We run behavioural tests for research clients and build our own apparatus. Clients want to study how rats learn a skill, so we need a small wheeled car that a rat drives by itself. The rat sits in a cab and touches one of three places, for ahead, left or right. The car moves while the touch lasts and stops when it ends. Cameras must see the animal from every side, and it must be able to take food through the front.

The cars run indoors in a 1.5 m arena. Urine, gnawing and daily washing are certain, so the cab must come off by hand. One technician sets up, repairs and recharges the cars.

We have a general workshop for metal, wood, plastics and electronics, with printers and a paint booth, and outside suppliers for moulding, casting, machining, sheet work and circuit boards.

| Item | Target or limit |
|---|---|
| Quantity | 10 a year |
| Animal | one rat, to 0.6 kg, body to 210 mm |
| Standing floor, headroom | at least 100 × 75 mm, 110 mm |
| Way in | at least 90 mm clear |
| Openings when shut | no 30 mm ball passes |
| Any current through the rat | at most 10 µA, also after one fault |
| Speed | up to 0.6 m/s |
| Stop after release | within 250 mm |
| Turning | on the spot, both ways |
| Arena floor | level, friction to 0.8, steps to 3 mm |
| Stability | never falls over, wherever the rat sits |
| Length × width × height | at most 280 × 170 × 240 mm |
| Mass without rat | at most 1.0 kg |
| Supply | 7.4 V nominal; 2 h at a mean 6 W; batteries charged outside the car |

The designer's answer:

## A payload that walks about

The rat weighs up to 0.6 kg and the car at most 1.0 kg, so the load moves the centre of mass more than anything else does. Three cases set the design:

- **At the bars.** The rat's centre is about 50 mm ahead of the car's middle. A front wheel then carries up to about 7 N.
- **At the rear.** The tail can drop.
- **Turning on the spot.** The tyres scrub at a friction of 0.8.

## Main choices

| Question | Chosen | Alternative | Why it loses |
|---|---|---|---|
| Turning | four fixed driven wheels, skidding | two driven wheels and a castor at each end | a 3 mm step under one castor can lift the driven wheels |
| | | steered axle | can't turn on the spot |
| Cab | stock clear jar with a wide screw neck | box of glued sheets | needs a door, and its seams hold urine |
| Touch | current from a floor plate to bare bars | levers and switches | moving parts within reach of teeth |
| Chassis | two decks | one deck, electrics below | the motor bolts leave 27 mm between their ends; the battery holder is 41 mm wide |

The bars also close the windows, so one set of wires does both jobs.

## Wheels, motors and the turn

Bought 48:1 gearmotors with 66 mm wheels suit ten cars a year. At 200 rpm unloaded they give π × 0.066 × 200/60 = 0.69 m/s, and the controller holds 0.6. The wheelbase is 78 mm, which leaves 12 mm between tyres, and the track is 125 mm. A short, wide stance turns more easily.

Starting at 0.1 g with 1.6 kg, the most that the brief allows, takes 1.6 N/4 × 0.033 m = 0.013 N m a wheel. The motors give 0.03 lasting.

A turn is harder. With 1.6 kg spread evenly, a tyre carries 3.9 N. The drive share is 0.8 × 3.9 × 39/√(39² + 62.5²) = 1.7 N, or 0.055 N m. The motor stalls at 0.08 N m on 6 V, but the bridge takes its share of the voltage:

- Full pack: (8.4 − 1.4)/4.4 Ω = 1.6 A a side, which leaves 0.058 N m a wheel.
- At 7 V: 1.3 A, which leaves 0.047 N m.

So a turn overloads the motors for up to 5 s, and below about 8 V the pack can't manage it; how often the motors bear this must be worked out. A MOSFET bridge that drops at most 0.5 V must replace the present one and its 1.15 Ω: 7 V then gives 6.5/3.25 Ω = 2.0 A a side, or 0.073 N m. On a full pack it would put about 8 V on the motors, so the controller must read the pack's voltage and hold them to 6 V. Four stalled motors then draw up to 4 × 6/5.5 Ω = 4.4 A, within the switch's 5 A; whether the fuse passes repeated turns is still to be tested. With the rat at a side grid the rear tyres are light, and I estimate 0.036 N m, still to be tested. The wheel is overhung on the gearmotor's acetal shaft and plain plastic bearings. With 7 N on the tyre and 5.6 N of side friction, the shaft bends with 7 × 18 + 5.6 × 33 = 311 N mm where it enters the hub, or 30 MPa at its flats, about acetal's fatigue limit; its life and the bearings' wear are still to be tested, and unless they pass, a steel shaft must replace it.

## Keeping it upright

With the rat at the bars, the common centre lies 0.6 × 50/1.52 = 20 mm ahead of the middle, 19 mm behind the front axle. If it is 100 mm up with the rat reared, the car tips at about 0.2 g. Every start, stop and reversal is therefore ramped over 0.6 s, which is 0.1 g, and the bridges never short the motors. No ramp softens a step met at speed, so a steel skid hangs under the nose, with its heel 59 mm ahead of the front axle. The centre is then 19 + 59 = 78 mm behind the heel, less 9 mm for the tilt, and the car goes over only at about 69/100 = 0.7 g.

At the rear, the car's 0.92 kg would balance the rat to 0.92 × 39/0.6 = 60 mm behind the axle if its own centre lay amid the wheels; the batteries in the tail shorten that. The cab reaches further, so a like skid hangs under the tail, with its heel 59 mm behind the axle. Both heels are 5.3 mm above the floor and touch after 5° of tilt. At 4.3 mm they would clear a 3 mm step by only 1.3 mm, less what the tyres give, which is most at the nose; 5.3 mm leaves 2.3 mm for that. The nose skid's foot ends just behind the deck's edge, so that a wall doesn't bend it.

## Decks and drive mounts

Each gearmotor bolts to an aluminium block under the lower deck. A 7 N wheel load 40 mm outboard, with its side friction 45 mm below, makes 7 × 0.040 + 5.6 × 0.045 = 0.53 N m. Two screws, tightened dry to 0.25 N m, pull with about 420 N each and hold 840 × 2.5 mm = 2.1 N m on the 5 mm block; acrylic creeps, so a test must show that over a quarter of the pull lasts.

If only a block-wide strip of deck, less its two holes, takes the 0.53 N m, the stress is 530/(8.6 × 3²/6) = 41 MPa. Acrylic breaks near 70, but the holes' edges can see nearly twice the 41. A 2 mm sheet would see 92, so the decks are 3 mm; unless a sum for the whole deck clears them, metal plates must spread the load.

Six spacers hold the decks 32 mm apart. The upper deck clears the tyres by 14 mm and the cells by about 10 mm, which leaves room for leads.

## The cab and its bars

A one-gallon PET jar, 122 × 132 mm with a 110-400 neck, lies on its side. Its 105 mm bore admits the rat and the 88 mm floor plate. Windows are routed in the base and both sides. The lid is white and would hide the rat from behind, so its face is cut out to 98 mm and closed with a clear disc, which a ring of the liner clamps against the lip.

The worst bar is a front one, spanning 117 mm. The whole rat at its middle makes 5.9 × 117/4 / 0.785 = 220 MPa. Hard-drawn copper yields at 300, so 2 mm wire holds and 1.5 mm would not. The bars' ends lie outside the cab, away from teeth. The lacing's soldered tips are inside and the side wires' joints lie in the windows, within the rat's reach, so the solder is lead-free.

## Pieces

| Piece | Material | Process and what it asks |
|---|---|---|
| Decks | acrylic, 3 mm | laser; flat outlines, no tool |
| Spacers | brass C360 hexagon | sawn, drilled, tapped |
| Motor blocks | aluminium 6061-T6 | sawn from flat bar, faced, drilled, tapped |
| Skids | mild steel S235, 1.5 mm | laser, two bends, blackened; nose and tail alike |
| Jar | PET | bought blown, then routed and drilled over a foam packing |
| Lid | PP | bought cap, its face bored out |
| Lid disc | PET, 1 mm | turned to a push fit in the lid |
| Bars, uprights, link | hard copper wire, 2 mm | bent or cut; legs stay straight until fitted |
| Front lacing | soft copper wire, 0.8 mm | wound by hand |
| Floor plate | aluminium 5052-H32, 1 mm | laser, tumbled, left bare for contact |
| Sense board | FR4 | etched and soldered |

Gearmotors, wheels, driver, controller, cells, holder and connectors are bought.

## Microamperes through a rat

The plate has 5 V through 560 kΩ, and each grid has 1.8 MΩ to ground. Through one grid the rat passes at most 5 V/2.36 MΩ = 2.1 µA. Another 1 MΩ guards each controller input; if a failed input pulls low, the current is 5 V/1.2 MΩ = 4.2 µA. A rat that touches all three grids at once passes 5 V/1.16 MΩ = 4.3 µA. The plate's resistor holds even a grid shorted to ground to 5 V/0.56 MΩ = 8.9 µA; if that resistor itself shorts, all three grids pass 5 V/0.6 MΩ = 8.3 µA. With 100 kΩ and 1 MΩ, three grids would pass 11.5 µA and a shorted one 50. The threshold is 500 of 1023, so a rat of up to about 1.3 MΩ still registers; the price is that a damp cab reads as a touch sooner.

A grid closed for 5 s, from a wall or a wet cab, stops the car until all three are open.

## Leads and supply

Two protected 18650 cells in series hold 7.4 × 2.6 = 19 Wh. Their leads are potted in the holder, so a pull never reaches the joints, and end in a keyed plug. A loop lets holder and plug come 80 mm out over the tail for charging. A resettable fuse holds 2 A and trips at 4 A.

Motor leads run under the deck, held by hot glue. Commands and supply pass through two 16 mm holes. Four leads reach the cab by push-on connectors. The plate's is a round one that fits no grid, and its lead runs in steel braid inside the cab.

## Assembly and washing

1. Bolt blocks to gearmotors. Fit driver, spacers, skids and drives to the lower deck, with each side's gear cases set against a straightedge on a 0.8 mm shim.
2. Push on the wheels; fit and wire the electrics; close with the upper deck.
3. Cut the jar, fit and solder the bars, and pass the plate in through the neck. Bore out the lid, push in its disc and stick the liner's ring to the disc.
4. Press the cab onto six hook-and-loop pads, plug in four leads and screw on the lid.

For washing, part the leads and peel the cab off.

## Check against the brief

| Target | Verdict |
|---|---|
| 10 a year | met: no tooling of our own |
| 0.6 kg rat, 210 mm body | room met: about 238 mm from lid to bars; bars hold, at 220 of 300 MPa; the wheels' shafts and bearings are to be tested, and the deck at the motor blocks worked out |
| Floor, headroom | met: 120 × 88 mm, 125 mm |
| Way in | met: 105 mm |
| Seen from every side | met: the jar is clear, and so is the lid's 98 mm disc |
| Food through the front | to be tested: 23 mm gaps, crossed by the lacing |
| Cab off by hand | met: six pads peel and four plugs part |
| Urine, gnawing, washing | to be tested: the pads under the floor plate can soak, urine corrodes copper, the window edges are bare PET, and the side grids' leads end within reach of teeth. Those leads must be soldered below the sills, gnawed edges bound in metal, and soaked pads and corroded bars renewed; PET softens near 70 °C, so wash hand-warm |
| 30 mm ball | met: 23 mm between front bars, at most about 20 mm beside the side uprights |
| 10 µA | met: 2.1 through one grid, 4.3 with all three touched, 4.2 with a failed input, 8.3 with the plate's resistor shorted and 8.9 with a grid shorted to ground |
| Moves while touched | missed past 5 s: the controller then stops the car, even under the rat's own touch; unless clients accept that, which they have yet to say, the controller must tell a wall or a wet cab by other means than time |
| 0.6 m/s | to be tested: no encoders, and slower on a low pack |
| Stop in 250 mm | to be tested: 0.6 × 0.6/2 = 0.18 m by the ramp, but motors that are never shorted only coast; if drag gives under 0.6²/(2 × 0.25) = 0.72 m/s², the controller must brake them gently |
| Turn on the spot | missed below about 8 V with even tyre loads: at 7 V, 0.047 N m for 0.055; on a full pack, 0.058, it only creeps round |
| 3 mm steps | to be tested: with the rat at the bars the tail skid keeps 2.3 mm just after a step down, and the nose skid keeps less before a step up, as the front tyres give |
| Never falls over | to be tested at the front, with a step met at speed: the nose skid holds to about 0.7 g; the other skid catches the tail; sideways the rat moves the common centre at most 0.6 × 60/1.52 = 24 mm of the 62 to the tyres' middle |
| Size | met: 253 × 151 × 218 mm |
| Mass | not shown yet: 0.92 kg by estimate, too near the limit to trust; to be weighed |
| 2 h at 6 W, 7.4 V | met: 19/6 = 3.2 h |

Weak spots, all still open:

- The three grid connectors are alike and the lead colours don't match across them, so only a finger test shows a swap; each pair must get its own key or colour.
- The front lead's connector hangs 5 mm ahead of the deck's nose and meets a wall first; it must move behind the nose.
- On the present bridge, four stalled motors draw about 3 A, which may not trip the fuse; the controller ends a stall after 5 s. The fuse must be sized anew with the MOSFET bridge, to open even if the controller hangs.
- There is no stop button besides the slide switch; the buyer has yet to say whether that will do.

A further open point; like the changes named above, it is not yet in the model that follows and must be closed before clients get a car:

- The MOSFET bridge with its 6 V limit. Still to be worked out: which module carries 2 A a side through repeated turns, whether it fits the present one's place and holes, and how the pack's voltage reaches the controller.

design.py (build123d, millimetres) builds the pieces and their assembly, and ends with product, the parts list, where each made piece names the folder of its shop programs. Its other words: bodies: what moves as one, the first standing still; joins: how the copies of a body hold; joints: a tree, each at 0 in the pose drawn; holds_by: the pair that keeps a setting, or hand, or load; flexible: thin and springy; stops: copies that meet at the end of a range; couples: gears, screws, belts and cables; rolls: how it runs on the floor; cables: drawn only; order: each copy with the way it comes from, and how far; show: about six seconds of the product at work; set: formed after fitting; comes_out: pulls right out; along: threaded on before the wire is fixed; in_place: wound, tied or threaded where it sits; carries: the load of its use; yearly: how many are made in a year; spec: the ratings, loads, sizes and flows of such a product; lead: screwed in along its way; drives: what moves each axis; tools: tool points with their payload. Part 1 of 3:

FILE: design.py
"""Rat-operated car: a clear jar cab with three touch grids on a two-deck chassis with four driven wheels.
x is forward (the barred end), y to the car's left, z up; the origin lies on the floor amid the wheels."""
import math
from functools import cache

from build123d import *


# ---------------------------------------------------------------- wheels
WHEELBASE, TRACK = 78, 125
TYRE_D, TYRE_W, TYRE_SHOULDER = 66, 26, 2.5
TYRE_WALL, TYRE_STRETCH = 2.6, 0.6
TREAD_COUNT, TREAD_DEPTH, GROOVE_W, SIPE_W = 24, 1, 1.1, 0.8
RIM_D, RIM_W, RIM_LIP, SEAT_D, RIM_WALL = 52, 25, 1.5, 50, 1.5
BEAD_W = 2.4
SPOKES, WINDOW_R, STAR_ROOT, STAR_TIP_W = 5, 21, 10.5, 4
WEB_Z, WEB_T, STAR_H, RIB_T = 5.5, 2, 3, 1.2
BOSS_D, BOSS_Z = 9.5, -18
DISH_D, DISH_DEPTH, CAP_D, STUD_D = 14, 1.5, 7, 2
AXLE_Z = TYRE_D / 2
# Each wheel: name, end (1 is the front), side (1 is the left) and the angle at which it stands.
WHEELS = [("front left", 1, 1, 20), ("front right", 1, -1, 15), ("rear left", -1, 1, 50), ("rear right", -1, -1, 34)]

# ---------------------------------------------------------------- TT gearmotor (z along the shaft, x toward the can)
CASE_NOSE, CASE_BACK, CASE_H, CASE_W, CASE_WALL, CASE_R = -11.2, 25.8, 22.4, 18.8, 1.3, 4
SLEEVE_END, SLEEVE_W = 37.5, 17.2
TAB_L, TAB_T, TAB_HOLE = 5, 2.8, 2.8
MOUNT_X, MOUNT_PITCH, MOUNT_HOLE = 20.5, 17.5, 3.2  # TT mounting face
SHAFT_D, SHAFT_FLATS, SHAFT_L, FLAT_L = 5.4, 3.7, 37, 8.5  # TT output shaft
CASE_SCREW_X, CASE_SCREW_Y = 23.3, 5.2
MODULE, SHIFT, BACKLASH, PIN_D, RUN = 0.5, 0.4, 0.07, 2, 0.1
PINION_T, CROWN_T, IDLER_T, MIDDLE_T, OUTPUT_T = 8, (24, 9), (36, 15), (30, 15), 30  # 3 x 4 x 2 x 2 = 48
PIN_X = MODULE * (OUTPUT_T + MIDDLE_T[1]) / 2
CROWN_Z, IDLER_Z, MIDDLE_Z, OUTPUT_Z = (-4.3, -2.8, 1), (-1.3, 0.7, 5), (1.1, 3, 4.8, 8), (5.1, 7.3, 8)
CAN_D, CAN_W, CAN_WALL, CAN_X, CAP_X, MOTOR_END = 20, 15, 0.8, (25.9, 46), 51, 53  # size 130 motor
ROTOR_D, ROTOR_X, COMMUTATOR_D, COMMUTATOR_X, MAGNET_X = 12.6, (31, 40), 4.4, (44.5, 49), (29, 42)
TAG_X, TAG_Y, TAG_Z, STRAP_W, STRAP_T = 48, 5.5, -10.5, 8, 0.8
MOTOR_Y = 34
SOCKET_DEPTH = MOTOR_Y + SHAFT_L / 2 - TRACK / 2 - BOSS_Z
SOCKET_PLAY, SOCKET_GRIP = 0.04, 0.04  # the moulded socket slips over the shaft's round and is tight on its flats: about 70 N on or off

# ---------------------------------------------------------------- chassis
M3, M3_CLEAR, M3_CLOSE, M3_CORE = 3, 3.4, 3.2, 2.5
WASHER_D, WASHER_T, SPRING_WASHER_D, SPRING_WASHER_T = 7, 0.5, 5.5, 0.7  # captive on the block screws
DECK_Z, DECK_T, DECK_L, DECK_CORNER = 45, 3, 216, 1.5
EAR_X, EAR_Y, RECESS_Y, DECK_TAB_W, DECK_TAB_Y = 74, 60, 44, 8, 61
WIRE_HOLE_X, WIRE_HOLE_D = 55, 16
SPARE_HOLES = [(x, y) for x in (-86, -97) for y in (-15, 15)]
SPACER_L, SPACER_AF = 32, 5
SPACER_THREAD, SPACER_DRILL = 8.5, 10.5
END_SPACER, MID_SPACER = (79, 49), (0, 53)
SPACERS = [(x, side * y) for x, y in (END_SPACER, MID_SPACER, (-END_SPACER[0], END_SPACER[1])) for side in (1, -1)]
DECK_TOP = DECK_Z + DECK_T
UPPER_Z = DECK_TOP + SPACER_L
BLOCK_W, BLOCK_T, BLOCK_H, BLOCK_PITCH = 15, 5, 24, 8.4
BLOCK_THREAD, BLOCK_DRILL, BLOCK_SCREW_L = 8.5, 10.5, 10
BLOCK_X, BLOCK_Y = WHEELBASE / 2 + MOUNT_X, MOTOR_Y - CASE_W / 2 - BLOCK_T / 2
BLOCK_HOLES = [AXLE_Z - DECK_Z + k * MOUNT_PITCH / 2 for k in (1, -1)]
BLOCK_SCREWS = [(end * BLOCK_X + k * BLOCK_PITCH / 2, side * BLOCK_Y) for _, end, side, _ in WHEELS for k in (1, -1)]
SKID_X, SKID_W, SKID_T, SKID_R, SKID_HOLE = -78, 32, 1.5, 1.5, 5
SKID_FLANGE, SKID_LEG, SKID_FOOT, SKID_LEAN, SKID_RISE = 15, 39, 11, 85, 15  # the foot ends behind the deck's edge
SKID_TIP_W, SKID_POINT = 8, 8
SKID_SCREWS = [(SKID_X - SKID_HOLE, 0), (SKID_HOLE - SKID_X, 0)]  # tail and nose

# ---------------------------------------------------------------- cab (z from the jar's axis)
JAR_W, JAR_H, JAR_R = 122, 132, 20
JAR_WALL = 0.8
JAR_BASE, BASE_R, BASE_BAND, SHOULDER_BAND = 107, 12, 73, -74
WAIST, WAIST_TOP_R, RAMP = 2, 25, 5
SHOULDER = [(-91, JAR_W, JAR_H, JAR_R), (-99, 120, 129, 22), (-106, 115, 122, 28), (-113, 106, 110, 38), (-118, 92, 92, 40)]  # x, width, height, corner
STATIONS = [(SHOULDER[0][0], 0), (SHOULDER_BAND, 0), (SHOULDER_BAND + RAMP, WAIST), (BASE_BAND - RAMP, WAIST), (BASE_BAND, 0)]  # a band at each end, the waist between them
GRIP_X, GRIP_Y, GRIP_Z, GRIP_FLARE, GRIP_CORNER, GRIP_ROOT, GRIP_RIM = (-49, 30), 46, 21, 35, 10, 5, 4
SEAM_W, SEAM_H, NECK_BEAD_X, NECK_BEAD_D, NECK_BEAD_T = 0.6, 0.2, -119.5, 110, 2
GRIP_RIBS, GRIP_RIB_X, GRIP_RIB_Z, GRIP_RIB_PITCH, GRIP_RIB_R, GRIP_RIB_H = 5, (-37, 11), 29, 6, 3, 1
NECK_D, THREAD_D, THREAD_PITCH, NECK_END = 106.6, 110, 5.08, -136.7  # 110-400 neck finish, five turns to the inch
THREAD_CREST, THREAD_FLANK, THREAD_TURNS, THREAD_START, THREAD_DIP = 1.4, 15, 2, 3.9, 0.35
LID_D, LID_H, LID_TOP, LID_EDGE, LID_RIM, LID_PANEL = 115, 17, 1.6, 1.5, 3, 0.4
LID_PLAY, LID_RELIEF, FLANK_PLAY = 0.5, 7.8, 0.5
LINER_D, LINER_T, LINER_SQUEEZED = 107, 1, 0.7
LINER_BORE, DISC_T, DISC_GRIP, LID_WINDOW = 104, 1, 0.04, 98
FRONT_WINDOW, FRONT_WINDOW_Z, WINDOW_CORNER = (89, 102), 0, 5
SIDE_WINDOW_X, SIDE_WINDOW_Z = (31, 81), (-46, 45)
# Hard-drawn copper, which yields at 300 MPa: the whole rat (5.9 N) amid one front bar makes 220 MPa.
WIRE_D, WIRE_BEND, LACE_HOLE = 2, 3, 2.5
HOOK_R, HOOK_TURN, HOOK_TAIL, CLINCH_L = 2, 115, 2.2, 5
BARS, BAR_PITCH, BAR_X, BAR_Y = 4, 25, 102, 62
LACING_D, LACING_RUNS, LACING_PITCH, LACING_TAIL = 0.8, 6, 12, 2
SIDE_BAR_X, SIDE_BAR_Z, SIDE_BAR_KINK = (20, 88), (-8, 29), (33, 44)
UPRIGHT_X, UPRIGHT_Z, LAP_GAP = (48, 65), (-50, 49), 0.05
BAR_Z = [FRONT_WINDOW_Z + (k - (BARS - 1) / 2) * BAR_PITCH for k in range(BARS)]
HAIRPIN_Z = [sum(BAR_Z[:2]) / 2, sum(BAR_Z[2:]) / 2]
WAIST_Y = JAR_W / 2 - WAIST
UPRIGHT_Y = WAIST_Y + WIRE_D / 2
SIDE_BAR_WALL = (WAIST_Y, GRIP_Y)  # the wall at the rear end of the lower and of the upper bar
SIDE_HOLES = [(x, z) for x in SIDE_BAR_X for z in SIDE_BAR_Z] + [(BAR_X, z) for z in BAR_Z]
LEAD_HOLE, LEAD_HOLE_D = (-2, -47), 6
PAD_L, PAD_W, PAD_T = 18, 25, 2.5
PLATE_X, PLATE_L, PLATE_W, PLATE_T, PLATE_R = 38, 120, 88, 1, 6
RIVET_D, RIVET_HOLE, RIVET_AT, LUG_T = 2, 2.2, (-52, -30), 0.4
LUG_L, SEAL_W, SEAL_T, BRAID_D = 8.5, 8, 2.2, 1.8
JAR_Z = UPPER_Z + DECK_T + PAD_T + JAR_H / 2
FLOOR_Z = JAR_Z - JAR_H / 2 + JAR_WALL
PLATE_Z = FLOOR_Z + PAD_T
PLATE_PADS = [(x, side * 28) for x in (2, 80) for side in (1, -1)]  # one under each corner
JAR_PADS = [(-86, 0), (-62, 0), *PLATE_PADS]  # the rat's weight goes straight down to the deck
HOLDER_PADS = [(-87, -24), (-87, 24)]

# ---------------------------------------------------------------- electrics
BOARD_T = 1.6
DRIVER_W, DRIVER_PITCH, DRIVER_HOLE, DRIVER_GAP, BOARD_R = 43, 37, 3.2, 5, 1
DRIVER_SCREWS = [(i * DRIVER_PITCH / 2, j * DRIVER_PITCH / 2) for i in (1, -1) for j in (1, -1)]
DRIVER_FACE = DECK_Z - DRIVER_GAP - BOARD_T
SINK_X, SINK_W, SINK_DEPTH, SINK_H, SINK_BASE, SINK_FINS, FIN_T, SINK_HOLE_Z = 11, 23, 10.5, 24, 3.5, 4, 1.5, 17.5
CAPACITORS, CAPACITOR_D, CAPACITOR_H, REGULATOR = [(-4.5, -6), (-11.5, 8)], 8, 10, (-3, 8)
DIODES = [(1 + 3.8 * k, side * 17) for side in (1, -1) for k in range(4)]
TERMINAL_PITCH, TERMINAL_DEPTH, TERMINAL_H, ENTRY_Z = 5, 7.6, 10, 3.5
MOTOR_TERMINAL, SUPPLY_TERMINAL, SIGNAL_SOCKET = (-6.7, 17.3), (-17.3, -7.5), (-18.7, 7.9)
TERMINAL_SCREWS = ([(MOTOR_TERMINAL[0] + k * TERMINAL_PITCH / 2, side * MOTOR_TERMINAL[1]) for side in (1, -1) for k in (1, -1)]
                   + [(SUPPLY_TERMINAL[0], SUPPLY_TERMINAL[1] + k * TERMINAL_PITCH) for k in (-1, 0, 1)])
SIGNAL_PITCH, HEADER_H, HEADER_PIN, PIN_W, PIN_GRIP, SIGNAL_H = 2.54, 2.5, 6, 0.64, 0.04, 14  # 0.1 inch pin header and its housing
COMMAND_HOLES = (8, 3, 4, 5, 6, 7)  # the controller's D5, D10, D9, D8, D7 and D6, for the L298N module's ENA, IN1 to IN4 and ENB
SENSE_X, SENSE_L, SENSE_W, SENSE_ROW = 28, 26, 22, 9
SENSE_PITCH, PH_W, PH_H, PH_MATED, PH_OFFSET, CAB_WAYS, NANO_WAYS = 2, 4.5, 6, 8, 0.55, 4, 5  # JST PH sockets
NANO_X, NANO_L, NANO_W, NANO_PITCH, NANO_ROW = 82, 43.2, 17.8, 2.54, 7.62  # the deck's nose meets a wall 2.9 before the USB socket
FOAM_T, FOAM_L, FOAM_W = 4, 14, 11
FOAM_PADS = [(SENSE_X, 90), *[(SKID_SCREWS[1][0] + k * (FOAM_L / 2 + 4), 0) for k in (-1, 1)]]  # x and turn; the nose skid's screw lies between the last two
HOLDER_X, HOLDER_W, HOLDER_L, HOLDER_H, HOLDER_WALL, HOLDER_BAY = -92.5, 41, 89, 19, 1.4, 74
CELL_D, CELL_L, CELL_PITCH, CONTACT_T = 18.4, 68, 19.4, 0.4  # 18650 with its protection board
CELL_Z, BAY_Y = HOLDER_WALL + CELL_D / 2, (HOLDER_WALL - HOLDER_L / 2, HOLDER_WALL - HOLDER_L / 2 + HOLDER_BAY)
SPRING_L = HOLDER_BAY - CELL_L - 2 * CONTACT_T
SWITCH_X, SWITCH_THROW = -10, 3
ROOM_Y = (BAY_Y[1] + HOLDER_WALL, HOLDER_L / 2 - HOLDER_WALL)  # the switch's room
NOTCH_Y, NOTCH_W, NOTCH_DEPTH = ROOM_Y[1] - 6, 8, 5
FUSE_X, FUSE_L, FUSE_W, FUSE_T = -3, 15, 8.5, 4
ANCHOR_L, ANCHOR_H, PAIR_PITCH, SUPPLY_D = 4, 7, 2, 1.6
PLUG_X, PLUG_L, PLUG_W, PLUG_T, PLUG_PITCH = -43, 20, 10.2, 5.2, 5  # XT30
HOLDER_Z = DECK_TOP + PAD_T
CONNECTOR_L, CONNECTOR_W, BULLET_D = 28, 2.6, 4
DAB_X, DAB_Y, DAB_TURN, DAB_D, DAB_H, SUPPLY_DAB = 46, 14, 20, 9, 4, (-32, 5)
LEAD_D, SIGNAL_D, TIE_Z, TIE_W, TIE_OFFSET = 1.4, 1, 64, 2.5, 3.7

ON_FLOOR = (Align.CENTER, Align.CENTER, Align.MIN)
HANGING = (Align.CENTER, Align.CENTER, Align.MAX)


def polar(radius, degrees):
    return radius * math.cos(math.radians(degrees)), radius * math.sin(math.radians(degrees))


def across(x):
    """The sketch plane square to x."""
    return Plane.YZ.offset(x)


def flatted(diameter, flats):
    """A circle with two flats, which lie square to the sketch's y."""
    with BuildSketch() as outline:
        Circle(diameter / 2)
        Rectangle(diameter + 1, flats, mode=Mode.INTERSECT)
    return outline.sketch


# ================================================================ chassis
def deck_outline():
    """Round ends, a recess for each wheel and a tab between the wheels of each side."""
    half, tab = DECK_L / 2, DECK_TAB_W / 2
    with BuildSketch() as deck:
        with BuildLine():
            ThreePointArc((EAR_X, -EAR_Y), (half, 0), (EAR_X, EAR_Y))
            Polyline((EAR_X, EAR_Y), (EAR_X, RECESS_Y), (-EAR_X, RECESS_Y), (-EAR_X, EAR_Y))
            ThreePointArc((-EAR_X, EAR_Y), (-half, 0), (-EAR_X, -EAR_Y))
            Polyline((-EAR_X, -EAR_Y), (-EAR_X, -RECESS_Y), (EAR_X, -RECESS_Y), (EAR_X, -EAR_Y))
        make_face()
        SlotOverall(2 * DECK_TAB_Y, 2 * tab, rotation=90)
        fillet([v for v in deck.vertices() if abs(v.X) > tab + 1 or abs(v.Y) < RECESS_Y + 1], DECK_CORNER)
    return deck.sketch


def make_lower_deck():
    with BuildPart() as deck:
        extrude(deck_outline(), DECK_T)
        with Locations(*SPACERS, *DRIVER_SCREWS, *SKID_SCREWS, *SPARE_HOLES):
            Hole(M3_CLEAR / 2)
        with Locations(*BLOCK_SCREWS):
            Hole(M3_CLOSE / 2)
        with Locations((WIRE_HOLE_X, 0), (-WIRE_HOLE_X, 0)):
            Hole(WIRE_HOLE_D / 2)
    return deck.part


def make_upper_deck():
    with BuildPart() as deck:
        extrude(deck_outline(), DECK_T)
        with Locations(*SPACERS, *SPARE_HOLES):
            Hole(M3_CLEAR / 2)
    return deck.part


def tapped_hole(thread, drill):
    """A blind M3 hole down from z = 0: countersunk mouth, thread, tap drill and its point."""
    lead_in, point = 0.2, M3_CORE / 2 / math.tan(math.radians(59))
    with BuildPart() as hole:
        with BuildSketch(Plane.XZ):
            Polygon((0, 0), (0, -drill - point), (M3_CORE / 2, -drill), (M3_CORE / 2, -thread), (M3 / 2, -thread), (M3 / 2, -lead_in), (M3 / 2 + lead_in, 0), align=None)
        revolve()
    return hole.part


def make_spacer():
    hole = tapped_hole(SPACER_THREAD, SPACER_DRILL)
    with BuildPart() as spacer:
        with BuildSketch():
            RegularPolygon(SPACER_AF / 2, 6, major_radius=False)
        extrude(amount=SPACER_L)
        with Locations(Pos(0, 0, SPACER_L), Rot(180, 0, 0)):
            add(hole, mode=Mode.SUBTRACT)
    return spacer.part


def make_motor_block():
    """Hangs under the deck at z = 0; the gearmotor is bolted to its broad face."""
    hole = tapped_hole(BLOCK_THREAD, BLOCK_DRILL)
    with BuildPart() as block:
        Box(BLOCK_W, BLOCK_T, BLOCK_H, align=HANGING)
        with Locations((BLOCK_PITCH / 2, 0), (-BLOCK_PITCH / 2, 0)):
            add(hole, mode=Mode.SUBTRACT)
        with BuildSketch(Plane.XZ):
            with Locations(*[(0, z) for z in BLOCK_HOLES]):
                Circle(M3_CLOSE / 2)
        extrude(amount=BLOCK_T, both=True, mode=Mode.SUBTRACT)
    return block.part


def make_skid():
    """A flange under the deck, a leg and a pointed foot. One catches the tail when the rat sits by the lid, its twin the nose when a step checks the car."""
    front = Vector(0, -SKID_T / 2)
    top = front + Vector(-SKID_FLANGE, 0)
    heel = top + Vector(*polar(SKID_LEG, 180 + SKID_LEAN))
    toe = heel + Vector(*polar(SKID_FOOT, 180 - SKID_RISE))
    along, normal = Vector(*polar(1, 180 - SKID_RISE)), Vector(*polar(1, 90 - SKID_RISE))
    with BuildPart() as skid:
        with BuildLine(Plane.XZ) as middle:
            FilletPolyline(*[(p.X, p.Y) for p in (front, top, heel, toe)], radius=SKID_R + SKID_T / 2)
        with BuildSketch(across(0)):
            with Locations((0, -SKID_T / 2)):
                Rectangle(SKID_W, SKID_T)
        sweep(path=middle.line)
        with BuildSketch(Plane((toe.X, 0, toe.Y), (along.X, 0, along.Y), (normal.X, 0, normal.Y))):
            Polygon((0, SKID_TIP_W / 2), (0, SKID_W / 2), (-SKID_POINT, SKID_W / 2), align=None)
            mirror(about=Plane.XZ)
        extrude(amount=SKID_T, both=True, mode=Mode.SUBTRACT)
        with Locations((-SKID_HOLE, 0)):
            Hole(M3_CLEAR / 2, 2 * SKID_T)
    return skid.part


# ================================================================ TT wheel, bought as a unit (z along the axle, outward)
def make_hub():
    rim, seat, half = RIM_D / 2, SEAT_D / 2, RIM_W / 2
    inside, bead, face = seat - RIM_WALL, half - RIM_LIP - BEAD_W, WEB_Z + WEB_T
    step = 360 / SPOKES
    with BuildPart() as hub:
        with BuildSketch(Plane.XZ):  # barrel with a lip and a bead rib at each side
            Polygon((inside, 0), (seat, 0), (seat, bead - 2), (seat + 0.8, bead - 1), (seat + 0.8, bead), (seat, bead), (seat, half - RIM_LIP),
                    (rim, half - RIM_LIP), (rim, half - 0.4), (rim - 0.4, half), (inside + 0.7, half), (inside, half - 1.5), align=None)
            mirror(about=Plane.XZ)
        revolve()
        with BuildSketch(Plane.XY.offset(WEB_Z)):  # web with five windows
            Circle(inside + 0.5)
            with BuildSketch(mode=Mode.PRIVATE) as windows:
                Circle(WINDOW_R)
                Polygon(*star(0.8), align=None, mode=Mode.SUBTRACT)
                fillet(windows.vertices().filter_by(lambda v: math.hypot(v.X, v.Y) < WINDOW_R - 1), 4)
                fillet(windows.vertices().filter_by(lambda v: math.hypot(v.X, v.Y) > WINDOW_R - 1), 1)
            add(windows.sketch, mode=Mode.SUBTRACT)
        extrude(amount=WEB_T)
        with BuildPart(mode=Mode.PRIVATE) as spokes:  # raised, bevelled star that falls toward the rim
            for z, grow in ((face, 0.4), (face + STAR_H, -1)):
                with BuildSketch(Plane.XY.offset(z)):
                    Polygon(*star(grow), align=None)
            loft(ruled=True)
            with BuildSketch(Plane.XZ):
                Polygon((0, face), (inside + 0.5, face), (inside + 0.5, face + 1), (DISH_D / 2 + 1, face + STAR_H - 0.1), (0, face + STAR_H - 0.1), align=None)
            revolve(mode=Mode.INTERSECT)
        add(spokes.part)
        with Locations((0, 0, face + STAR_H - DISH_DEPTH)):  # dish with its cap and five dummy studs
            Cylinder(DISH_D / 2, DISH_DEPTH, align=ON_FLOOR, mode=Mode.SUBTRACT)
            Cone(CAP_D / 2, CAP_D / 2 - 0.5, DISH_DEPTH + 0.5, align=ON_FLOOR)
            with PolarLocations((DISH_D + CAP_D) / 4, SPOKES, step / 2):
                Cylinder(STUD_D / 2, 1, align=ON_FLOOR)
        with Locations((0, 0, BOSS_Z)):
            Cylinder(BOSS_D / 2, WEB_Z - BOSS_Z, align=ON_FLOOR)
        for k in range(SPOKES):  # a rib behind each spoke
            with BuildSketch(Plane.XZ.rotated((0, 0, k * step))):
                Polygon((3.5, WEB_Z), (3.5, -7), (8, 1.5), (inside + 0.5, WEB_Z - 1.5), (inside + 0.5, WEB_Z), align=None)
            extrude(amount=RIB_T / 2, both=True)
        extrude(Plane.XY.offset(BOSS_Z) * flatted(SHAFT_D + SOCKET_PLAY, SHAFT_FLATS - SOCKET_GRIP), SOCKET_DEPTH, mode=Mode.SUBTRACT)  # TT output shaft
        chamfer(hub.faces().sort_by(Axis.Z)[0].inner_wires()[0].edges(), 0.4)
    return hub.part


def star(grow):
    """The corners of the five spokes, each flank moved out by grow."""
    step, reach, points = 360 / SPOKES, SEAT_D / 2, []
    for k in range(SPOKES):
        for flank in (-1, 1):
            tip = Vector(reach, flank * (STAR_TIP_W / 2 + grow)).rotate(Axis.Z, k * step)
            points.append((tip.X, tip.Y))
        points.append(polar(STAR_ROOT + 1.2 * grow, (k + 0.5) * step))
    return points


def tread_grooves():
    """One pitch of the tread, laid flat: x round the tyre, y across it. Hooked blocks on each shoulder, stepped ones between."""
    half, edge = math.pi * TYRE_D / TREAD_COUNT / 2, TYRE_W / 2 + 1
    lines = [(GROOVE_W, [(-half - 0.3, 7.2), (-2.9, 7.2), (-1.7, 6), (1.7, 6), (2.9, 7.2), (half + 0.3, 7.2)]),
             (GROOVE_W, [(3.6, 7.2), (3.6, edge)]),
             (SIPE_W, [(-2.2, edge), (-2.2, 9), (1, 9), (1, edge)]),
             (GROOVE_W, [(1.2, 6), (1.2, 1.8), (0, 0)]),
             (SIPE_W, [(-3.4, 1), (-3.4, 3), (-2.4, 4), (-0.6, 4)]),
             (SIPE_W, [(-1.4, 2), (-1.4, 0.8), (-2.9, -1), (-2.9, -1.6)])]
    with BuildSketch() as grooves:
        for turn in (0, 180):
            for width, points in lines:
                with BuildLine(mode=Mode.PRIVATE) as line:
                    Polyline(*points)
                    offset(amount=width / 2, kind=Kind.INTERSECTION, side=Side.BOTH)
                add(Face(line.wire()).rotate(Axis.Z, turn))
    return grooves.sketch


def make_tyre():
    top, side, bead = TYRE_D / 2, TYRE_W / 2, SEAT_D / 2 - TYRE_STRETCH
    lip, rim = RIM_W / 2 - RIM_LIP, RIM_D / 2
    grooves = tread_grooves()
    with BuildPart() as tyre:
        with BuildSketch(Plane.XZ) as section:  # a hollow shell with two beads, moulded small and stretched on
            Polygon((top - TYRE_WALL, 0), (top, 0), (top, side), (rim + 1.5, side), (rim - TYRE_STRETCH, side - 1), (rim - TYRE_STRETCH, lip), (bead, lip), (bead, lip - BEAD_W),
                    (rim + 0.5, lip - BEAD_W), (rim + 2, side - TYRE_WALL), (top - TYRE_WALL - 1, side - TYRE_WALL), (top - TYRE_WALL, side - TYRE_WALL - 1), align=None)
            fillet(section.vertices().group_by(Axis.X)[-1].sort_by(Axis.Y)[-1], TYRE_SHOULDER)
            mirror(about=Plane.XZ)
        revolve()
        with BuildPart(mode=Mode.PRIVATE) as cutter:
            extrude(across(top - TREAD_DEPTH - 0.1) * grooves, 2 * TREAD_DEPTH, dir=(1, 0, 0))
        with PolarLocations(0, TREAD_COUNT):
            add(cutter.part, mode=Mode.SUBTRACT)
    return tyre.part


# ================================================================ TT gearmotor, bought as a unit
def gear(teeth, shift):
    """Involute teeth at 20 degrees, the first one on +x"""
    pitch, angle = MODULE * teeth / 2, math.radians(20)
    base, tip, root = pitch * math.cos(angle), pitch + MODULE * (0.9 + shift), pitch - MODULE * (1.15 - shift)
    start = max(base, root + 0.05)

    def half(radius):
        pressure = math.acos(min(base / radius, 1))
        thick = MODULE * (math.pi / 2 + 2 * shift * math.tan(angle)) - BACKLASH
        return math.degrees(thick / 2 / pitch + math.tan(angle) - angle - math.tan(pressure) + pressure)

    edges, flank = [], (root if root > base else start, (start + tip) / 2, tip)
    for k in range(teeth):
        a, b = 360 * k / teeth, 360 * (k + 1) / teeth
        up, down = [polar(r, a - half(r)) for r in flank], [polar(r, a + half(r)) for r in flank[::-1]]
        floor = [polar(root, a + half(flank[0])), polar(root, b - half(flank[0]))] if root <= base else []
        corners = [down[-1], *floor, polar(flank[0], b - half(flank[0]))]
        edges += [Edge.make_three_point_arc(*up), Edge.make_line(up[-1], down[0]), Edge.make_three_point_arc(*down)]
        edges += [Edge.make_line(p, q) for p, q in zip(corners, corners[1:])]
    return Face(Wire(edges))


def case_half(side):
    """The half of the gear case on that side of the seam, with its half of the motor's sleeve."""
    half, room = CASE_W / 2, CASE_W / 2 - CASE_WALL
    bolts = [(MOUNT_X, k * MOUNT_PITCH / 2) for k in (1, -1)]
    screws = [(CASE_SCREW_X, k * CASE_SCREW_Y) for k in (1, -1)]
    with BuildPart() as case:
        with BuildSketch() as outline:
            with Locations(((CASE_NOSE + CASE_BACK) / 2, 0)):
                Rectangle(CASE_BACK - CASE_NOSE, CASE_H)
            fillet(outline.vertices().group_by(Axis.X)[0], CASE_R)
        extrude(amount=half, both=True)
        fillet([e for e in case.edges() if abs(e.center().Z) > half - 0.1 and e.center().X < CASE_BACK - 0.1], 0.8)
        with BuildSketch():
            add(offset(outline.sketch, -CASE_WALL, mode=Mode.PRIVATE))
            with Locations(*bolts):
                Circle(2.9, mode=Mode.SUBTRACT)
            with Locations(*screws):
                Circle(2.1, mode=Mode.SUBTRACT)
        extrude(amount=room, both=True, mode=Mode.SUBTRACT)
        with Locations((CASE_NOSE - TAB_L / 2, 0)):
            Box(TAB_L, TAB_L, TAB_T)
            Hole(TAB_HOLE / 2)
        extrude(across(CASE_BACK) * flatted(CASE_H - 0.2, SLEEVE_W), SLEEVE_END - CASE_BACK)
        extrude(across(CAN_X[0]) * flatted(CAN_D, CAN_W), SLEEVE_END - CASE_BACK, mode=Mode.SUBTRACT)
        with BuildSketch(across(CAN_X[0])):
            Circle(3)
        extrude(amount=-2 * CASE_WALL, mode=Mode.SUBTRACT)
        with Locations((32.5, 0, side * SLEEVE_W / 2)):  # the strap's hook
            Box(2.5, 4, 2 * STRAP_T)
        with Locations((0, 0, -room)):  # posts under the idler and the crown gear
            Cylinder(4, IDLER_Z[0] - RUN + room, align=ON_FLOOR)
            with Locations((PIN_X, 0)):
                Cylinder(2.2, CROWN_Z[0] - RUN + room, align=ON_FLOOR)
        with Locations((PIN_X, 0, half)):  # locating pip
            Cylinder(2, 2, align=ON_FLOOR)
        with Locations((PIN_X, 0)):
            Cylinder(PIN_D / 2, 2 * room + 1, mode=Mode.SUBTRACT)
        Hole((SHAFT_D + RUN) / 2)
        with Locations(*bolts):
            Hole(MOUNT_HOLE / 2)
        with Locations(*[(x, y, half) for x, y in screws]):
            CounterBoreHole(1, 1.8, 1.8, 14)
        split(bisect_by=Plane.XY, keep=Keep.TOP if side > 0 else Keep.BOTTOM)
    return case.part


def make_outer_gear_case():
    return case_half(1)


def make_inner_gear_case():
    return case_half(-1)


def make_case_screw():
    with BuildPart() as screw:
        Cylinder(1.7, 1.5, align=ON_FLOOR)
        Cylinder(1, 11, align=HANGING)
        with Locations((0, 0, 1.5)):
            Box(2, 0.5, 1.6, mode=Mode.SUBTRACT)
            Box(0.5, 2, 1.6, mode=Mode.SUBTRACT)
    return screw.part


def make_gear_pin():
    with BuildPart() as pin:
        Cylinder(PIN_D / 2, CASE_W - 2 * CASE_WALL + 1)
    return pin.part


def make_output_shaft():
    with BuildPart() as shaft:
        Cylinder(SHAFT_D / 2, SHAFT_L - 2 * FLAT_L)
        extrude(flatted(SHAFT_D, SHAFT_FLATS), SHAFT_L / 2, both=True)
        extrude(Pos(0, 0, OUTPUT_Z[0]) * gear(OUTPUT_T, -SHIFT), OUTPUT_Z[1] - OUTPUT_Z[0])
        with Locations((0, 0, OUTPUT_Z[1])):
            Cylinder(3.5, OUTPUT_Z[2] - OUTPUT_Z[1], align=ON_FLOOR)
    return shaft.part


def make_middle_gear():
    with BuildPart() as wheel:
        with Locations((0, 0, MIDDLE_Z[0])):
            Cylinder(1.8, MIDDLE_Z[1] - MIDDLE_Z[0], align=ON_FLOOR)
        extrude(Pos(0, 0, MIDDLE_Z[1]) * gear(MIDDLE_T[0], -SHIFT), MIDDLE_Z[2] - MIDDLE_Z[1])
        extrude(Pos(0, 0, MIDDLE_Z[2]) * gear(MIDDLE_T[1], SHIFT), MIDDLE_Z[3] - MIDDLE_Z[2])
        Hole((PIN_D + RUN) / 2)
    return wheel.part


def make_idler_gear():
    with BuildPart() as wheel:
        extrude(Pos(0, 0, IDLER_Z[0]) * gear(IDLER_T[0], -SHIFT), IDLER_Z[1] - IDLER_Z[0])
        extrude(Pos(0, 0, IDLER_Z[1]) * gear(IDLER_T[1], SHIFT), IDLER_Z[2] - IDLER_Z[1])
        Hole((SHAFT_D + RUN) / 2)
    return wheel.part


def make_crown_gear():
    pitch = MODULE * CROWN_T[0] / 2
    with BuildPart() as wheel:
        with Locations((0, 0, CROWN_Z[0])):
            Cylinder(pitch + 0.55, CROWN_Z[1] - CROWN_Z[0], align=ON_FLOOR)
        for k in range(CROWN_T[0]):
            with BuildSketch(Plane(origin=(*polar(pitch, 360 * k / CROWN_T[0]), CROWN_Z[1]), x_dir=polar(1, 360 * k / CROWN_T[0] + 90), z_dir=polar(1, 360 * k / CROWN_T[0]))):
                Polygon((-0.5, 0), (0.5, 0), (0.1, 1.05), (-0.1, 1.05), align=None)
        extrude(amount=0.45, both=True)
        extrude(Pos(0, 0, CROWN_Z[1]) * gear(CROWN_T[1], SHIFT), CROWN_Z[2] - CROWN_Z[1])
        Hole((PIN_D + RUN) / 2)
    return wheel.part


PINION_X = PIN_X + MODULE * CROWN_T[0] / 2 - 0.7


def make_motor_pinion():
    with BuildPart() as pinion:
        extrude(Plane((PINION_X, 0, 0), (0, 0, -1), (1, 0, 0)) * gear(PINION_T, SHIFT), 4.5)
        with BuildSketch(across(PINION_X)):
            Circle(PIN_D / 2)
        extrude(amount=4.5, mode=Mode.SUBTRACT)
    return pinion.part


def make_motor_can():
    with BuildPart() as can:
        extrude(across(CAN_X[0]) * flatted(CAN_D, CAN_W), CAN_X[1] - CAN_X[0])
        extrude(across(CAN_X[0] + CAN_WALL) * flatted(CAN_D - 2 * CAN_WALL, CAN_W - 2 * CAN_WALL), CAN_X[1] - CAN_X[0], mode=Mode.SUBTRACT)
        with BuildSketch(across(CAN_X[0])):  # front bush
            Circle(3)
        extrude(amount=1.6, both=True)
        with BuildSketch(across(CAN_X[0])):
            Circle((PIN_D + RUN) / 2)
        extrude(amount=2, both=True, mode=Mode.SUBTRACT)
    return can.part


def make_motor_magnet():
    with BuildPart() as magnet:
        with BuildSketch(Plane.XY) as section:
            with Locations((sum(MAGNET_X) / 2, ROTOR_D / 2 + 0.4)):
                Rectangle(MAGNET_X[1] - MAGNET_X[0], CAN_D / 2 - CAN_WALL - ROTOR_D / 2 - 0.4, align=(Align.CENTER, Align.MIN))
        revolve(section.sketch.rotate(Axis.X, -45), Axis.X, 90)
    return magnet.part


def make_motor_rotor():
    """Shaft, three-pole stack and commutator."""
    with BuildPart() as rotor:
        with BuildSketch(across(PINION_X)):
            Circle(PIN_D / 2)
        extrude(amount=MOTOR_END - 0.5 - PINION_X)
        with BuildSketch(across(ROTOR_X[0])):
            Circle(ROTOR_D / 2)
            Circle(ROTOR_D / 2 - 1, mode=Mode.SUBTRACT)
            with PolarLocations(ROTOR_D / 2, 3, 60):
                Rectangle(4, 1.8, mode=Mode.SUBTRACT)
            with PolarLocations(ROTOR_D / 4 - 0.25, 3):
                Rectangle(ROTOR_D / 2 - 0.5, 1.8)
            Circle(1.9)
        extrude(amount=ROTOR_X[1] - ROTOR_X[0])
        for x0, x1, d in ((CAN_X[0] + 1.7, ROTOR_X[0], 3), (*COMMUTATOR_X, COMMUTATOR_D), (COMMUTATOR_X[1], CAP_X - 1.1, 3)):
            with BuildSketch(across(x0)):
                Circle(d / 2)
            extrude(amount=x1 - x0)
    return rotor.part


def make_rotor_winding():
    """Three coils, one round each pole, and the ring in which their ends meet"""
    length, middle = ROTOR_X[1] - ROTOR_X[0], sum(ROTOR_X) / 2
    with BuildPart() as winding:
        for k in range(3):
            with BuildSketch(Plane((middle, *polar(2.1, 120 * k)), (1, 0, 0), (0, *polar(1, 120 * k)))):
                RectangleRounded(length + 3.4, 5.2, 1.7)
                Rectangle(length, 1.8, mode=Mode.SUBTRACT)
            extrude(amount=2.4)
        with BuildSketch(across(ROTOR_X[1] + 1)):
            Circle(2.6)
            Circle(PIN_D / 2, mode=Mode.SUBTRACT)
        extrude(amount=COMMUTATOR_X[0] - ROTOR_X[1] - 1)
    return winding.part


def make_motor_brush():
    """The leaf on the +y side, from its solder tag to the commutator; the other is turned over."""
    touch, leaf = COMMUTATOR_D / 2, 0.3
    with BuildPart() as brush:
        with BuildSketch(across(TAG_X)):
            Polygon((TAG_Y, TAG_Z), (TAG_Y + leaf, TAG_Z), (TAG_Y + leaf, -4.5), (touch + leaf, -1.5), (touch + leaf, 2), (touch, 2), (touch, -1.6), (TAG_Y, -4.6), align=None)
        extrude(amount=1, both=True)
    return brush.part


def make_motor_end_cap():
    with BuildPart() as cap:
        extrude(across(CAN_X[1]) * flatted(CAN_D, CAN_W), CAP_X - CAN_X[1])
        extrude(across(CAN_X[1]) * flatted(CAN_D - 3, CAN_W - 3), CAP_X - CAN_X[1] - 1, mode=Mode.SUBTRACT)
        with BuildSketch(across(CAP_X)):
            Circle(4.5)
        extrude(amount=MOTOR_END - CAP_X)
        with BuildSketch(across(CAN_X[1])):
            Circle((PIN_D + RUN) / 2)
        extrude(amount=MOTOR_END - CAN_X[1], mode=Mode.SUBTRACT)
        with Locations(*[(TAG_X, k * (TAG_Y + 0.15), -CAN_W / 2) for k in (1, -1)]):
            Box(2, 0.3, 4, mode=Mode.SUBTRACT)
    return cap.part


def make_motor_strap():
    start, inside = 29, SLEEVE_W / 2
    with BuildPart() as strap:
        with BuildSketch(Plane.XZ) as section:
            with Locations((start, 0)):
                Rectangle(MOTOR_END + STRAP_T - start, 2 * (inside + STRAP_T), align=(Align.MIN, Align.CENTER))
            fillet(section.vertices().group_by(Axis.X)[-1], 2 + STRAP_T)
            with Locations((MOTOR_END, 0)):
                RectangleRounded(2 * (MOTOR_END - start), 2 * inside, 2, align=(Align.MAX, Align.CENTER), mode=Mode.SUBTRACT)
        extrude(amount=STRAP_W / 2, both=True)
        with Locations((32.5, 0)):
            Box(2.5, 4, CASE_H, mode=Mode.SUBTRACT)
    return strap.part


# ================================================================ cab
def grip_recess(inset):
    """The pinch grip in the upper half of the left wall; inset gives the same form on the inside."""
    floor, deep = GRIP_Y - inset, 20
    flare, length = deep * math.tan(math.radians(GRIP_FLARE)), GRIP_X[1] - GRIP_X[0]
    with BuildPart() as recess:
        for y, grow in ((floor, inset / 2), (floor + deep, inset / 2 + flare)):
            with BuildSketch(Plane.XZ.offset(-y)):
                with Locations((sum(GRIP_X) / 2, GRIP_Z + JAR_H / 2)):
                    RectangleRounded(length + 2 * grow, JAR_H + 2 * grow, GRIP_CORNER + grow)
        loft(ruled=True)
        fillet(recess.edges().group_by(Axis.Y)[0], GRIP_ROOT + inset)
    return recess.part


def grip_rib(inset):
    with BuildPart() as rib:
        with BuildSketch(Plane.XZ):
            SlotCenterToCenter(GRIP_RIB_X[1] - GRIP_RIB_X[0], 2 * (GRIP_RIB_R - inset))
            split(bisect_by=Plane.XZ)
        revolve(axis=Axis.X)
    return rib.part


def thread_turn(inner, outer, inner_w, outer_w):
    """One right-hand turn of a trapezoid about z, from z = 0 on +x."""
    with BuildPart() as turn:
        with BuildLine():
            Helix(THREAD_PITCH, THREAD_PITCH, inner)
        with BuildSketch(Plane.XZ):
            Polygon((inner, -inner_w / 2), (outer, -outer_w / 2), (outer, outer_w / 2), (inner, inner_w / 2), align=None)
        sweep(is_frenet=True)
    return turn.part


def thread_width(crest, depth):
    return crest + 2 * depth * math.tan(math.radians(THREAD_FLANK))


MOUTH = Plane((NECK_END, 0, 0), (0, 0, 1), (1, 0, 0))  # the rim of the jar, z pointing into it


@cache
def jar_skin(inset=0, past=0):
    """The jar as one solid, or with inset the room inside it; past lengthens the neck."""
    recess, rib = grip_recess(inset), grip_rib(inset)
    root = NECK_D / 2 - inset - 0.5
    if inset:  # the blown wall dips into the thread
        thread = thread_turn(root, NECK_D / 2 - inset + THREAD_DIP, 3 * THREAD_CREST, THREAD_CREST / 2)
    else:
        thread = thread_turn(root, THREAD_D / 2, thread_width(THREAD_CREST, THREAD_D / 2 - root), THREAD_CREST)
    with BuildPart() as jar:
        for x, waist in [*STATIONS, (JAR_BASE - inset, 0)]:
            with BuildSketch(across(x)) as section:
                with Locations((0, -waist / 2)):
                    Rectangle(JAR_W - 2 * (inset + waist), JAR_H - 2 * inset - waist)
                corners = section.vertices().group_by(Axis.Y)
                fillet(corners[0], JAR_R - inset - waist)
                fillet(section.vertices().group_by(Axis.Y)[-1], (WAIST_TOP_R if waist else JAR_R) - inset)
        loft(ruled=True)
        fillet(jar.edges().group_by(Axis.X)[-1], BASE_R - inset)
        add([recess, recess.mirror(Plane.XZ)], mode=Mode.SUBTRACT)
        fillet([edge for edge in jar.edges().filter_by(lambda e: on_grip_rim(e @ 0.5, inset, recess))], GRIP_RIM - inset)
        with Locations(*[(sum(GRIP_RIB_X) / 2, side * (GRIP_Y + GRIP_RIB_H - GRIP_RIB_R), GRIP_RIB_Z + k * GRIP_RIB_PITCH) for side in (1, -1) for k in range(GRIP_RIBS)]):
            add(rib)
        for k, (x, width, height, corner) in enumerate(SHOULDER):
            with BuildSketch(across(x + inset * k / len(SHOULDER))):
                RectangleRounded(width - 2 * inset, height - 2 * inset, corner - inset)
        loft()
        with BuildSketch(MOUTH.offset(-past)):
            Circle(NECK_D / 2 - inset)
        extrude(amount=SHOULDER[1][0] - NECK_END + past)
        with Locations(*[MOUTH.offset(THREAD_START + k * THREAD_PITCH).location for k in range(THREAD_TURNS)]):
            add(thread)
        with BuildSketch(Plane.XY):  # the bead behind the thread, into which the wall dips likewise
            with Locations((NECK_BEAD_X, root)):
                if inset:
                    Polygon((-NECK_BEAD_T, 0), (NECK_BEAD_T, 0), (0.3, 0.5 + 2 * THREAD_DIP), (-0.3, 0.5 + 2 * THREAD_DIP), align=None)
                else:
                    RectangleRounded(NECK_BEAD_T, NECK_BEAD_D / 2 - root, 0.4, align=(Align.CENTER, Align.MIN))
        revolve(axis=Axis.X)
    return jar.part


def on_grip_rim(point, inset, recess):
    """Whether the point lies both on a grip recess and on the waist's wall."""
    y, z = max(abs(point.Y) - (JAR_W / 2 - WAIST - WAIST_TOP_R), 0), max(point.Z - (JAR_H / 2 - WAIST - WAIST_TOP_R), 0)
    return abs(math.hypot(y, z) - WAIST_TOP_R + inset) < 0.01 and recess.shell().distance_to((point.X, abs(point.Y), point.Z)) < 0.01


def make_jar():
    skin, room = jar_skin(), jar_skin(JAR_WALL, 1)
    with BuildPart() as jar:
        add(skin)
        add(room, mode=Mode.SUBTRACT)
        with BuildSketch(Plane.XZ):  # the mould's seam along the roof
            roof = [(x, JAR_H / 2 - waist) for x, waist in [*STATIONS, (JAR_BASE - BASE_R, 0)]]
            Polygon(*[(x, z - SEAM_H) for x, z in roof], *[(x, z + SEAM_H) for x, z in roof[::-1]], align=None)
        extrude(amount=SEAM_W / 2, both=True)
        with BuildSketch(across(JAR_BASE)):
            with Locations((0, FRONT_WINDOW_Z)):
                RectangleRounded(*FRONT_WINDOW, WINDOW_CORNER)
        extrude(amount=-4, mode=Mode.SUBTRACT)
        with BuildSketch(Plane.XZ):
            with Locations((sum(SIDE_WINDOW_X) / 2, sum(SIDE_WINDOW_Z) / 2)):
                RectangleRounded(SIDE_WINDOW_X[1] - SIDE_WINDOW_X[0], SIDE_WINDOW_Z[1] - SIDE_WINDOW_Z[0], WINDOW_CORNER)
            with Locations(*SIDE_HOLES):
                Circle(LACE_HOLE / 2)
        extrude(amount=JAR_W, both=True, mode=Mode.SUBTRACT)
        with BuildSketch(Plane.XZ):  # for the floor plate's lead, in the right wall
            with Locations(LEAD_HOLE):
                Circle(LEAD_HOLE_D / 2)
        extrude(amount=JAR_W, mode=Mode.SUBTRACT)
    return jar.part


LID_BORE, LID_ROOT, LID_GROOVE = NECK_D + 2 * LID_PLAY, THREAD_D + LID_PLAY, THREAD_CREST + FLANK_PLAY
LID_LEAD = DISC_T + LINER_SQUEEZED + THREAD_START - FLANK_PLAY / 2  # the groove's middle: the lid's thread bears on the jar's far flank


def make_lid():
    """110-400 cap with its face cut out: z = 0 is the lip that carries the clear disc, and the skirt points to +z."""
    inner, depth = LID_BORE / 2 - 0.5, LID_H - LID_TOP
    groove = thread_turn(inner, LID_ROOT / 2, thread_width(LID_GROOVE, LID_ROOT / 2 - inner), LID_GROOVE)
    with BuildPart() as lid:
        with BuildSketch(Plane.XZ) as section:
            Polygon((LID_WINDOW / 2, LID_PANEL - LID_TOP), (LID_D / 2 - LID_RIM - LID_PANEL, LID_PANEL - LID_TOP), (LID_D / 2 - LID_RIM, -LID_TOP), (LID_D / 2, -LID_TOP),
                    (LID_D / 2, depth - 0.4), (LID_D / 2 - 0.4, depth), (LID_BORE / 2 + 1, depth), (LID_BORE / 2, depth - 1),
                    (LID_BORE / 2, LID_RELIEF), (LID_ROOT / 2 + 0.4, LID_RELIEF), (LID_ROOT / 2 + 0.4, LINER_SQUEEZED),
                    (LID_BORE / 2, LINER_SQUEEZED), (LID_BORE / 2, 0), (LID_WINDOW / 2, 0), align=None)
            fillet(section.vertices().group_by(Axis.Y)[0].sort_by(Axis.X)[-1], LID_EDGE)
        revolve()
        for k in range(3):
            with Locations((0, 0, LID_LEAD + k * THREAD_PITCH)):
                add(groove, mode=Mode.SUBTRACT)
    return lid.part


def make_lid_disc():
    """The clear window, pushed into the lid against its lip."""
    with BuildPart() as disc:
        Cylinder((LID_BORE + DISC_GRIP) / 2, DISC_T, align=ON_FLOOR)
    return disc.part


def make_lid_liner():
    """Cut to a ring and stuck to the disc. The jar's rim squeezes it, and its spring keeps the lid tight"""
    with BuildPart() as liner:
        Cylinder(LINER_D / 2, LINER_T, align=ON_FLOOR)
        Cylinder(LINER_BORE / 2, LINER_T, align=ON_FLOOR, mode=Mode.SUBTRACT)
    return liner.part


def bent_wire(corners, diameter, radius):
    with BuildPart() as wire:
        with BuildLine() as path:
            FilletPolyline(*corners, radius=radius)
        with BuildSketch(Plane(corners[0], z_dir=Vector(corners[1]) - Vector(corners[0]))):
            Circle(diameter / 2)
        sweep(path=path.line, transition=Transition.ROUND)
    return wire.part


def arc_setback(radius, degrees):
    """From a bend's corner to where its arc begins."""
    return radius * math.tan(math.radians(degrees / 2))

def hairpin_path(turned):
    """Two front bars. The hairpin is pushed through both side walls from the right, and its ends are then turned toward each other."""
    half, straight = BAR_PITCH / 2, BAR_Y + HOOK_R * (math.pi / 2 - 1) + CLINCH_L
    end = [(0, BAR_Y, half), (0, BAR_Y, half - HOOK_R - CLINCH_L)] if turned else [(0, straight, half)]
    upper = [(0, -BAR_Y - WIRE_D / 2, half), *end]
    return upper[::-1] + [(x, y, -z) for x, y, z in upper]


def lacing_path():
    """Thin wire wound up and down round the top and bottom bars; its tips lie against the bottom bar, under the solder."""
    clear, corners = (WIRE_D + LACING_D) / 2 + 0.04, []
    for k in range(LACING_RUNS):
        y, way = (k - LACING_RUNS / 2) * LACING_PITCH, 1 if k % 2 else -1
        top, bottom = BAR_Z[-1] + clear, BAR_Z[0] - clear
        corners += [(BAR_X + way * clear, y, top if way > 0 else bottom), (BAR_X + way * clear, y + LACING_PITCH, bottom if way > 0 else top)]
    (x0, y0, z0), (x1, y1, z1) = corners[0], corners[-1]
    return [(2 * BAR_X - x0, y0, z0 + LACING_TAIL), (2 * BAR_X - x0, y0, z0), *corners, (2 * BAR_X - x1, y1, z1), (2 * BAR_X - x1, y1, z1 + LACING_TAIL)]


def side_bar_path(wall, turned):
    """A level bar of the left grid, flat in z = 0; wall is where its rear leg comes out. It is pushed out through its two holes
    from inside the cab, and its legs are then hooked over onto the wall. The right bar is the same one turned over."""
    (back, front), (dip, rise), setback = SIDE_BAR_X, SIDE_BAR_KINK, arc_setback(HOOK_R, HOOK_TURN)

    def leg(x, y, way):
        if not turned:
            return [(x, y + LAP_GAP + HOOK_R * math.radians(HOOK_TURN) + HOOK_TAIL, 0)]
        corner, (up, along) = y + LAP_GAP + setback, polar(setback + HOOK_TAIL, HOOK_TURN)
        return [(x, corner, 0), (x + way * along, corner + up, 0)]

    low, high = wall - WIRE_BEND - LAP_GAP, UPRIGHT_Y - WIRE_D
    return [*leg(back, wall, 1)[::-1], (back, low, 0), (dip, low, 0), (rise, high, 0), (front, high, 0), *leg(front, JAR_W / 2, -1)]


def upright_path():
    """Both uprights of a side as one flat ring, which lies on the outside of the wall; its ends lap along the bottom."""
    half, (low, high) = (UPRIGHT_X[1] - UPRIGHT_X[0]) / 2, UPRIGHT_Z
    under, tip = low - WIRE_D - LAP_GAP, half - WIRE_BEND
    return [(-tip, 0, low), (half, 0, low), (half, 0, high), (-half, 0, high), (-half, 0, under), (tip, 0, under)]


def turned_over(corners):
    """A bar whose first and last bends are made after fitting."""
    return bent_wire(corners, WIRE_D, [HOOK_R, *[WIRE_BEND] * (len(corners) - 4), HOOK_R])


def make_front_grid():
    return turned_over(hairpin_path(True))


def make_front_link():
    with BuildPart() as link:
        Cylinder(WIRE_D / 2, BAR_Z[-1] - BAR_Z[0])
    return link.part


def make_front_lacing():
    return bent_wire(lacing_path(), LACING_D, 1.5 * LACING_D)


def make_lower_grid_bar():
    return turned_over(side_bar_path(SIDE_BAR_WALL[0], True))


def make_upper_grid_bar():
    """Its rear end dips into the grip recess."""
    return turned_over(side_bar_path(SIDE_BAR_WALL[1], True))


def make_grid_uprights():
    return bent_wire(upright_path(), WIRE_D, WIRE_BEND)


def make_floor_plate():
    with BuildPart() as plate:
        with BuildSketch():
            RectangleRounded(PLATE_L, PLATE_W, PLATE_R)
            with Locations(RIVET_AT):
                Circle(RIVET_HOLE / 2, mode=Mode.SUBTRACT)
        extrude(amount=PLATE_T)
    return plate.part


def make_solder_lug():
    with BuildPart() as lug:
        with BuildSketch():
            Circle(2.5)
            with Locations((0, -LUG_L / 2)):
                SlotOverall(LUG_L, 3, rotation=90)
            Circle(RIVET_HOLE / 2, mode=Mode.SUBTRACT)
        extrude(amount=LUG_T)
    return lug.part


def make_lug_resin():
    """Epoxy over the lug, the rivet's tail and the lead's end, under the plate (z = 0), so that no urine reaches the joint"""
    lug, rivet = make_solder_lug(), make_rivet()
    with BuildPart() as seal:
        with BuildSketch():
            with Locations((0, -LUG_L / 2 + 1)):
                SlotOverall(LUG_L + SEAL_W - 1, SEAL_W, rotation=90)
        extrude(amount=-SEAL_T)
        fillet(seal.edges().group_by(Axis.Z)[0], 1)
        with Locations((0, 0, -LUG_T)):
            add(lug, mode=Mode.SUBTRACT)
            Cylinder(RIVET_HOLE / 2, LUG_T, align=ON_FLOOR, mode=Mode.SUBTRACT)
        with Locations((0, 0, PLATE_T)):
            add(rivet, mode=Mode.SUBTRACT)
        with BuildSketch(Plane.XZ.offset(LUG_L)):
            with Locations((0, -SEAL_T / 2)):
                Circle(BRAID_D / 2)
        extrude(amount=SEAL_W, mode=Mode.SUBTRACT)
    return seal.part


def make_hook_and_loop_pad():
    with BuildPart() as pad:
        Box(PAD_L, PAD_W, PAD_T, align=ON_FLOOR)
    return pad.part


# ================================================================ electrics
def make_driver_board():
    with BuildPart() as board:
        with BuildSketch():
            RectangleRounded(DRIVER_W, DRIVER_W, BOARD_R)
            with Locations(*DRIVER_SCREWS):
                Circle(DRIVER_HOLE / 2, mode=Mode.SUBTRACT)
        extrude(amount=BOARD_T)
    return board.part


def sink_section():
    """Corners of the finned profile: x from the chip's face."""
    pitch, points = (SINK_W - FIN_T) / (SINK_FINS - 1), [(0, SINK_W / 2), (0, -SINK_W / 2)]
    for k in range(SINK_FINS):
        y = k * pitch - SINK_W / 2
        points += [(SINK_BASE, y), (SINK_DEPTH, y), (SINK_DEPTH, y + FIN_T), (SINK_BASE, y + FIN_T)]
    return points[:2] + points[3:-1]


def make_heat_sink():
    with BuildPart() as sink:
        with BuildSketch():
            Polygon(*sink_section(), align=None)
        extrude(amount=SINK_H)
        with BuildSketch(across(0)):
            with Locations((0, SINK_HOLE_Z)):
                Circle(M3 / 2)
        extrude(amount=SINK_BASE, mode=Mode.SUBTRACT)
    return sink.part


def make_capacitor():
    with BuildPart() as can:
        Cylinder(CAPACITOR_D / 2, CAPACITOR_H, align=ON_FLOOR)
        fillet(can.edges().sort_by(Axis.Z)[-1], 0.5)
    return can.part


def make_flyback_diode():
    """SMA case, with its leads along y."""
    with BuildPart() as diode:
        Box(2.6, 4.3, 2.2, align=ON_FLOOR)
        Box(1.5, 5.2, 1.1, align=ON_FLOOR)
    return diode.part


def make_regulator():
    """78M05 in a TO-252 case, legs to +y."""
    with BuildPart() as chip:
        Box(6.5, 6, 2.3, align=ON_FLOOR)
        with Locations((0, -3)):
            Box(5.3, 2, 0.5, align=ON_FLOOR)
        with Locations((-2.3, 4.4), (2.3, 4.4)):
            Box(0.8, 2.8, 0.5, align=ON_FLOOR)
    return chip.part


def make_bridge_chip():
    """Multiwatt 15, upright: its tab's back is x = 0."""
    with BuildPart() as chip:
        with Locations((0, 0, 3)):
            Box(1.6, 20, 17.5, align=(Align.MAX, Align.CENTER, Align.MIN))
            Box(4.6, 20, 10.5, align=(Align.MAX, Align.CENTER, Align.MIN))
        for k in range(15):
            reach = 4.6 if k % 2 else 9.7
            with BuildSketch(Plane.XZ.offset((k - 7) * 1.27)):
                Polygon((-2.4, 3), (-2.9, 3), (-2.9, 2.2), (-reach - 0.25, 2.2), (-reach - 0.25, 0), (-reach + 0.25, 0), (-reach + 0.25, 1.7), (-2.4, 1.7), align=None)
        extrude(amount=0.35, both=True)
        with BuildSketch(across(0)):
            with Locations((0, SINK_HOLE_Z)):
                Circle(1.85)
        extrude(amount=-2, mode=Mode.SUBTRACT)
    return chip.part


def screw_terminal(ways):
    """5 mm pitch along x; the wires come in from +y."""
    with BuildPart() as block:
        with BuildSketch(across(0)):
            half = TERMINAL_DEPTH / 2
            Polygon((-half, 0), (half, 0), (half, 6.5), (half - 1.2, TERMINAL_H), (1.2 - half, TERMINAL_H), (-half, 6.5), align=None)
        extrude(amount=ways * TERMINAL_PITCH / 2, both=True)
        with GridLocations(TERMINAL_PITCH, 0, ways, 1):
            with Locations((0, 0, TERMINAL_H)):
                Cylinder(1.9, 2.5, align=HANGING, mode=Mode.SUBTRACT)
            with Locations((0, half, ENTRY_Z)):
                Box(3.4, 4, 3.4, mode=Mode.SUBTRACT)
    return block.part


def make_terminal_screw():
    with BuildPart() as head:
        Cylinder(1.8, 2, align=ON_FLOOR)
        with Locations((0, 0, 2)):
            Box(0.6, 4, 1.6, mode=Mode.SUBTRACT)
    return head.part


def make_motor_terminal():
    return screw_terminal(2)


def make_supply_terminal():
    return screw_terminal(3)
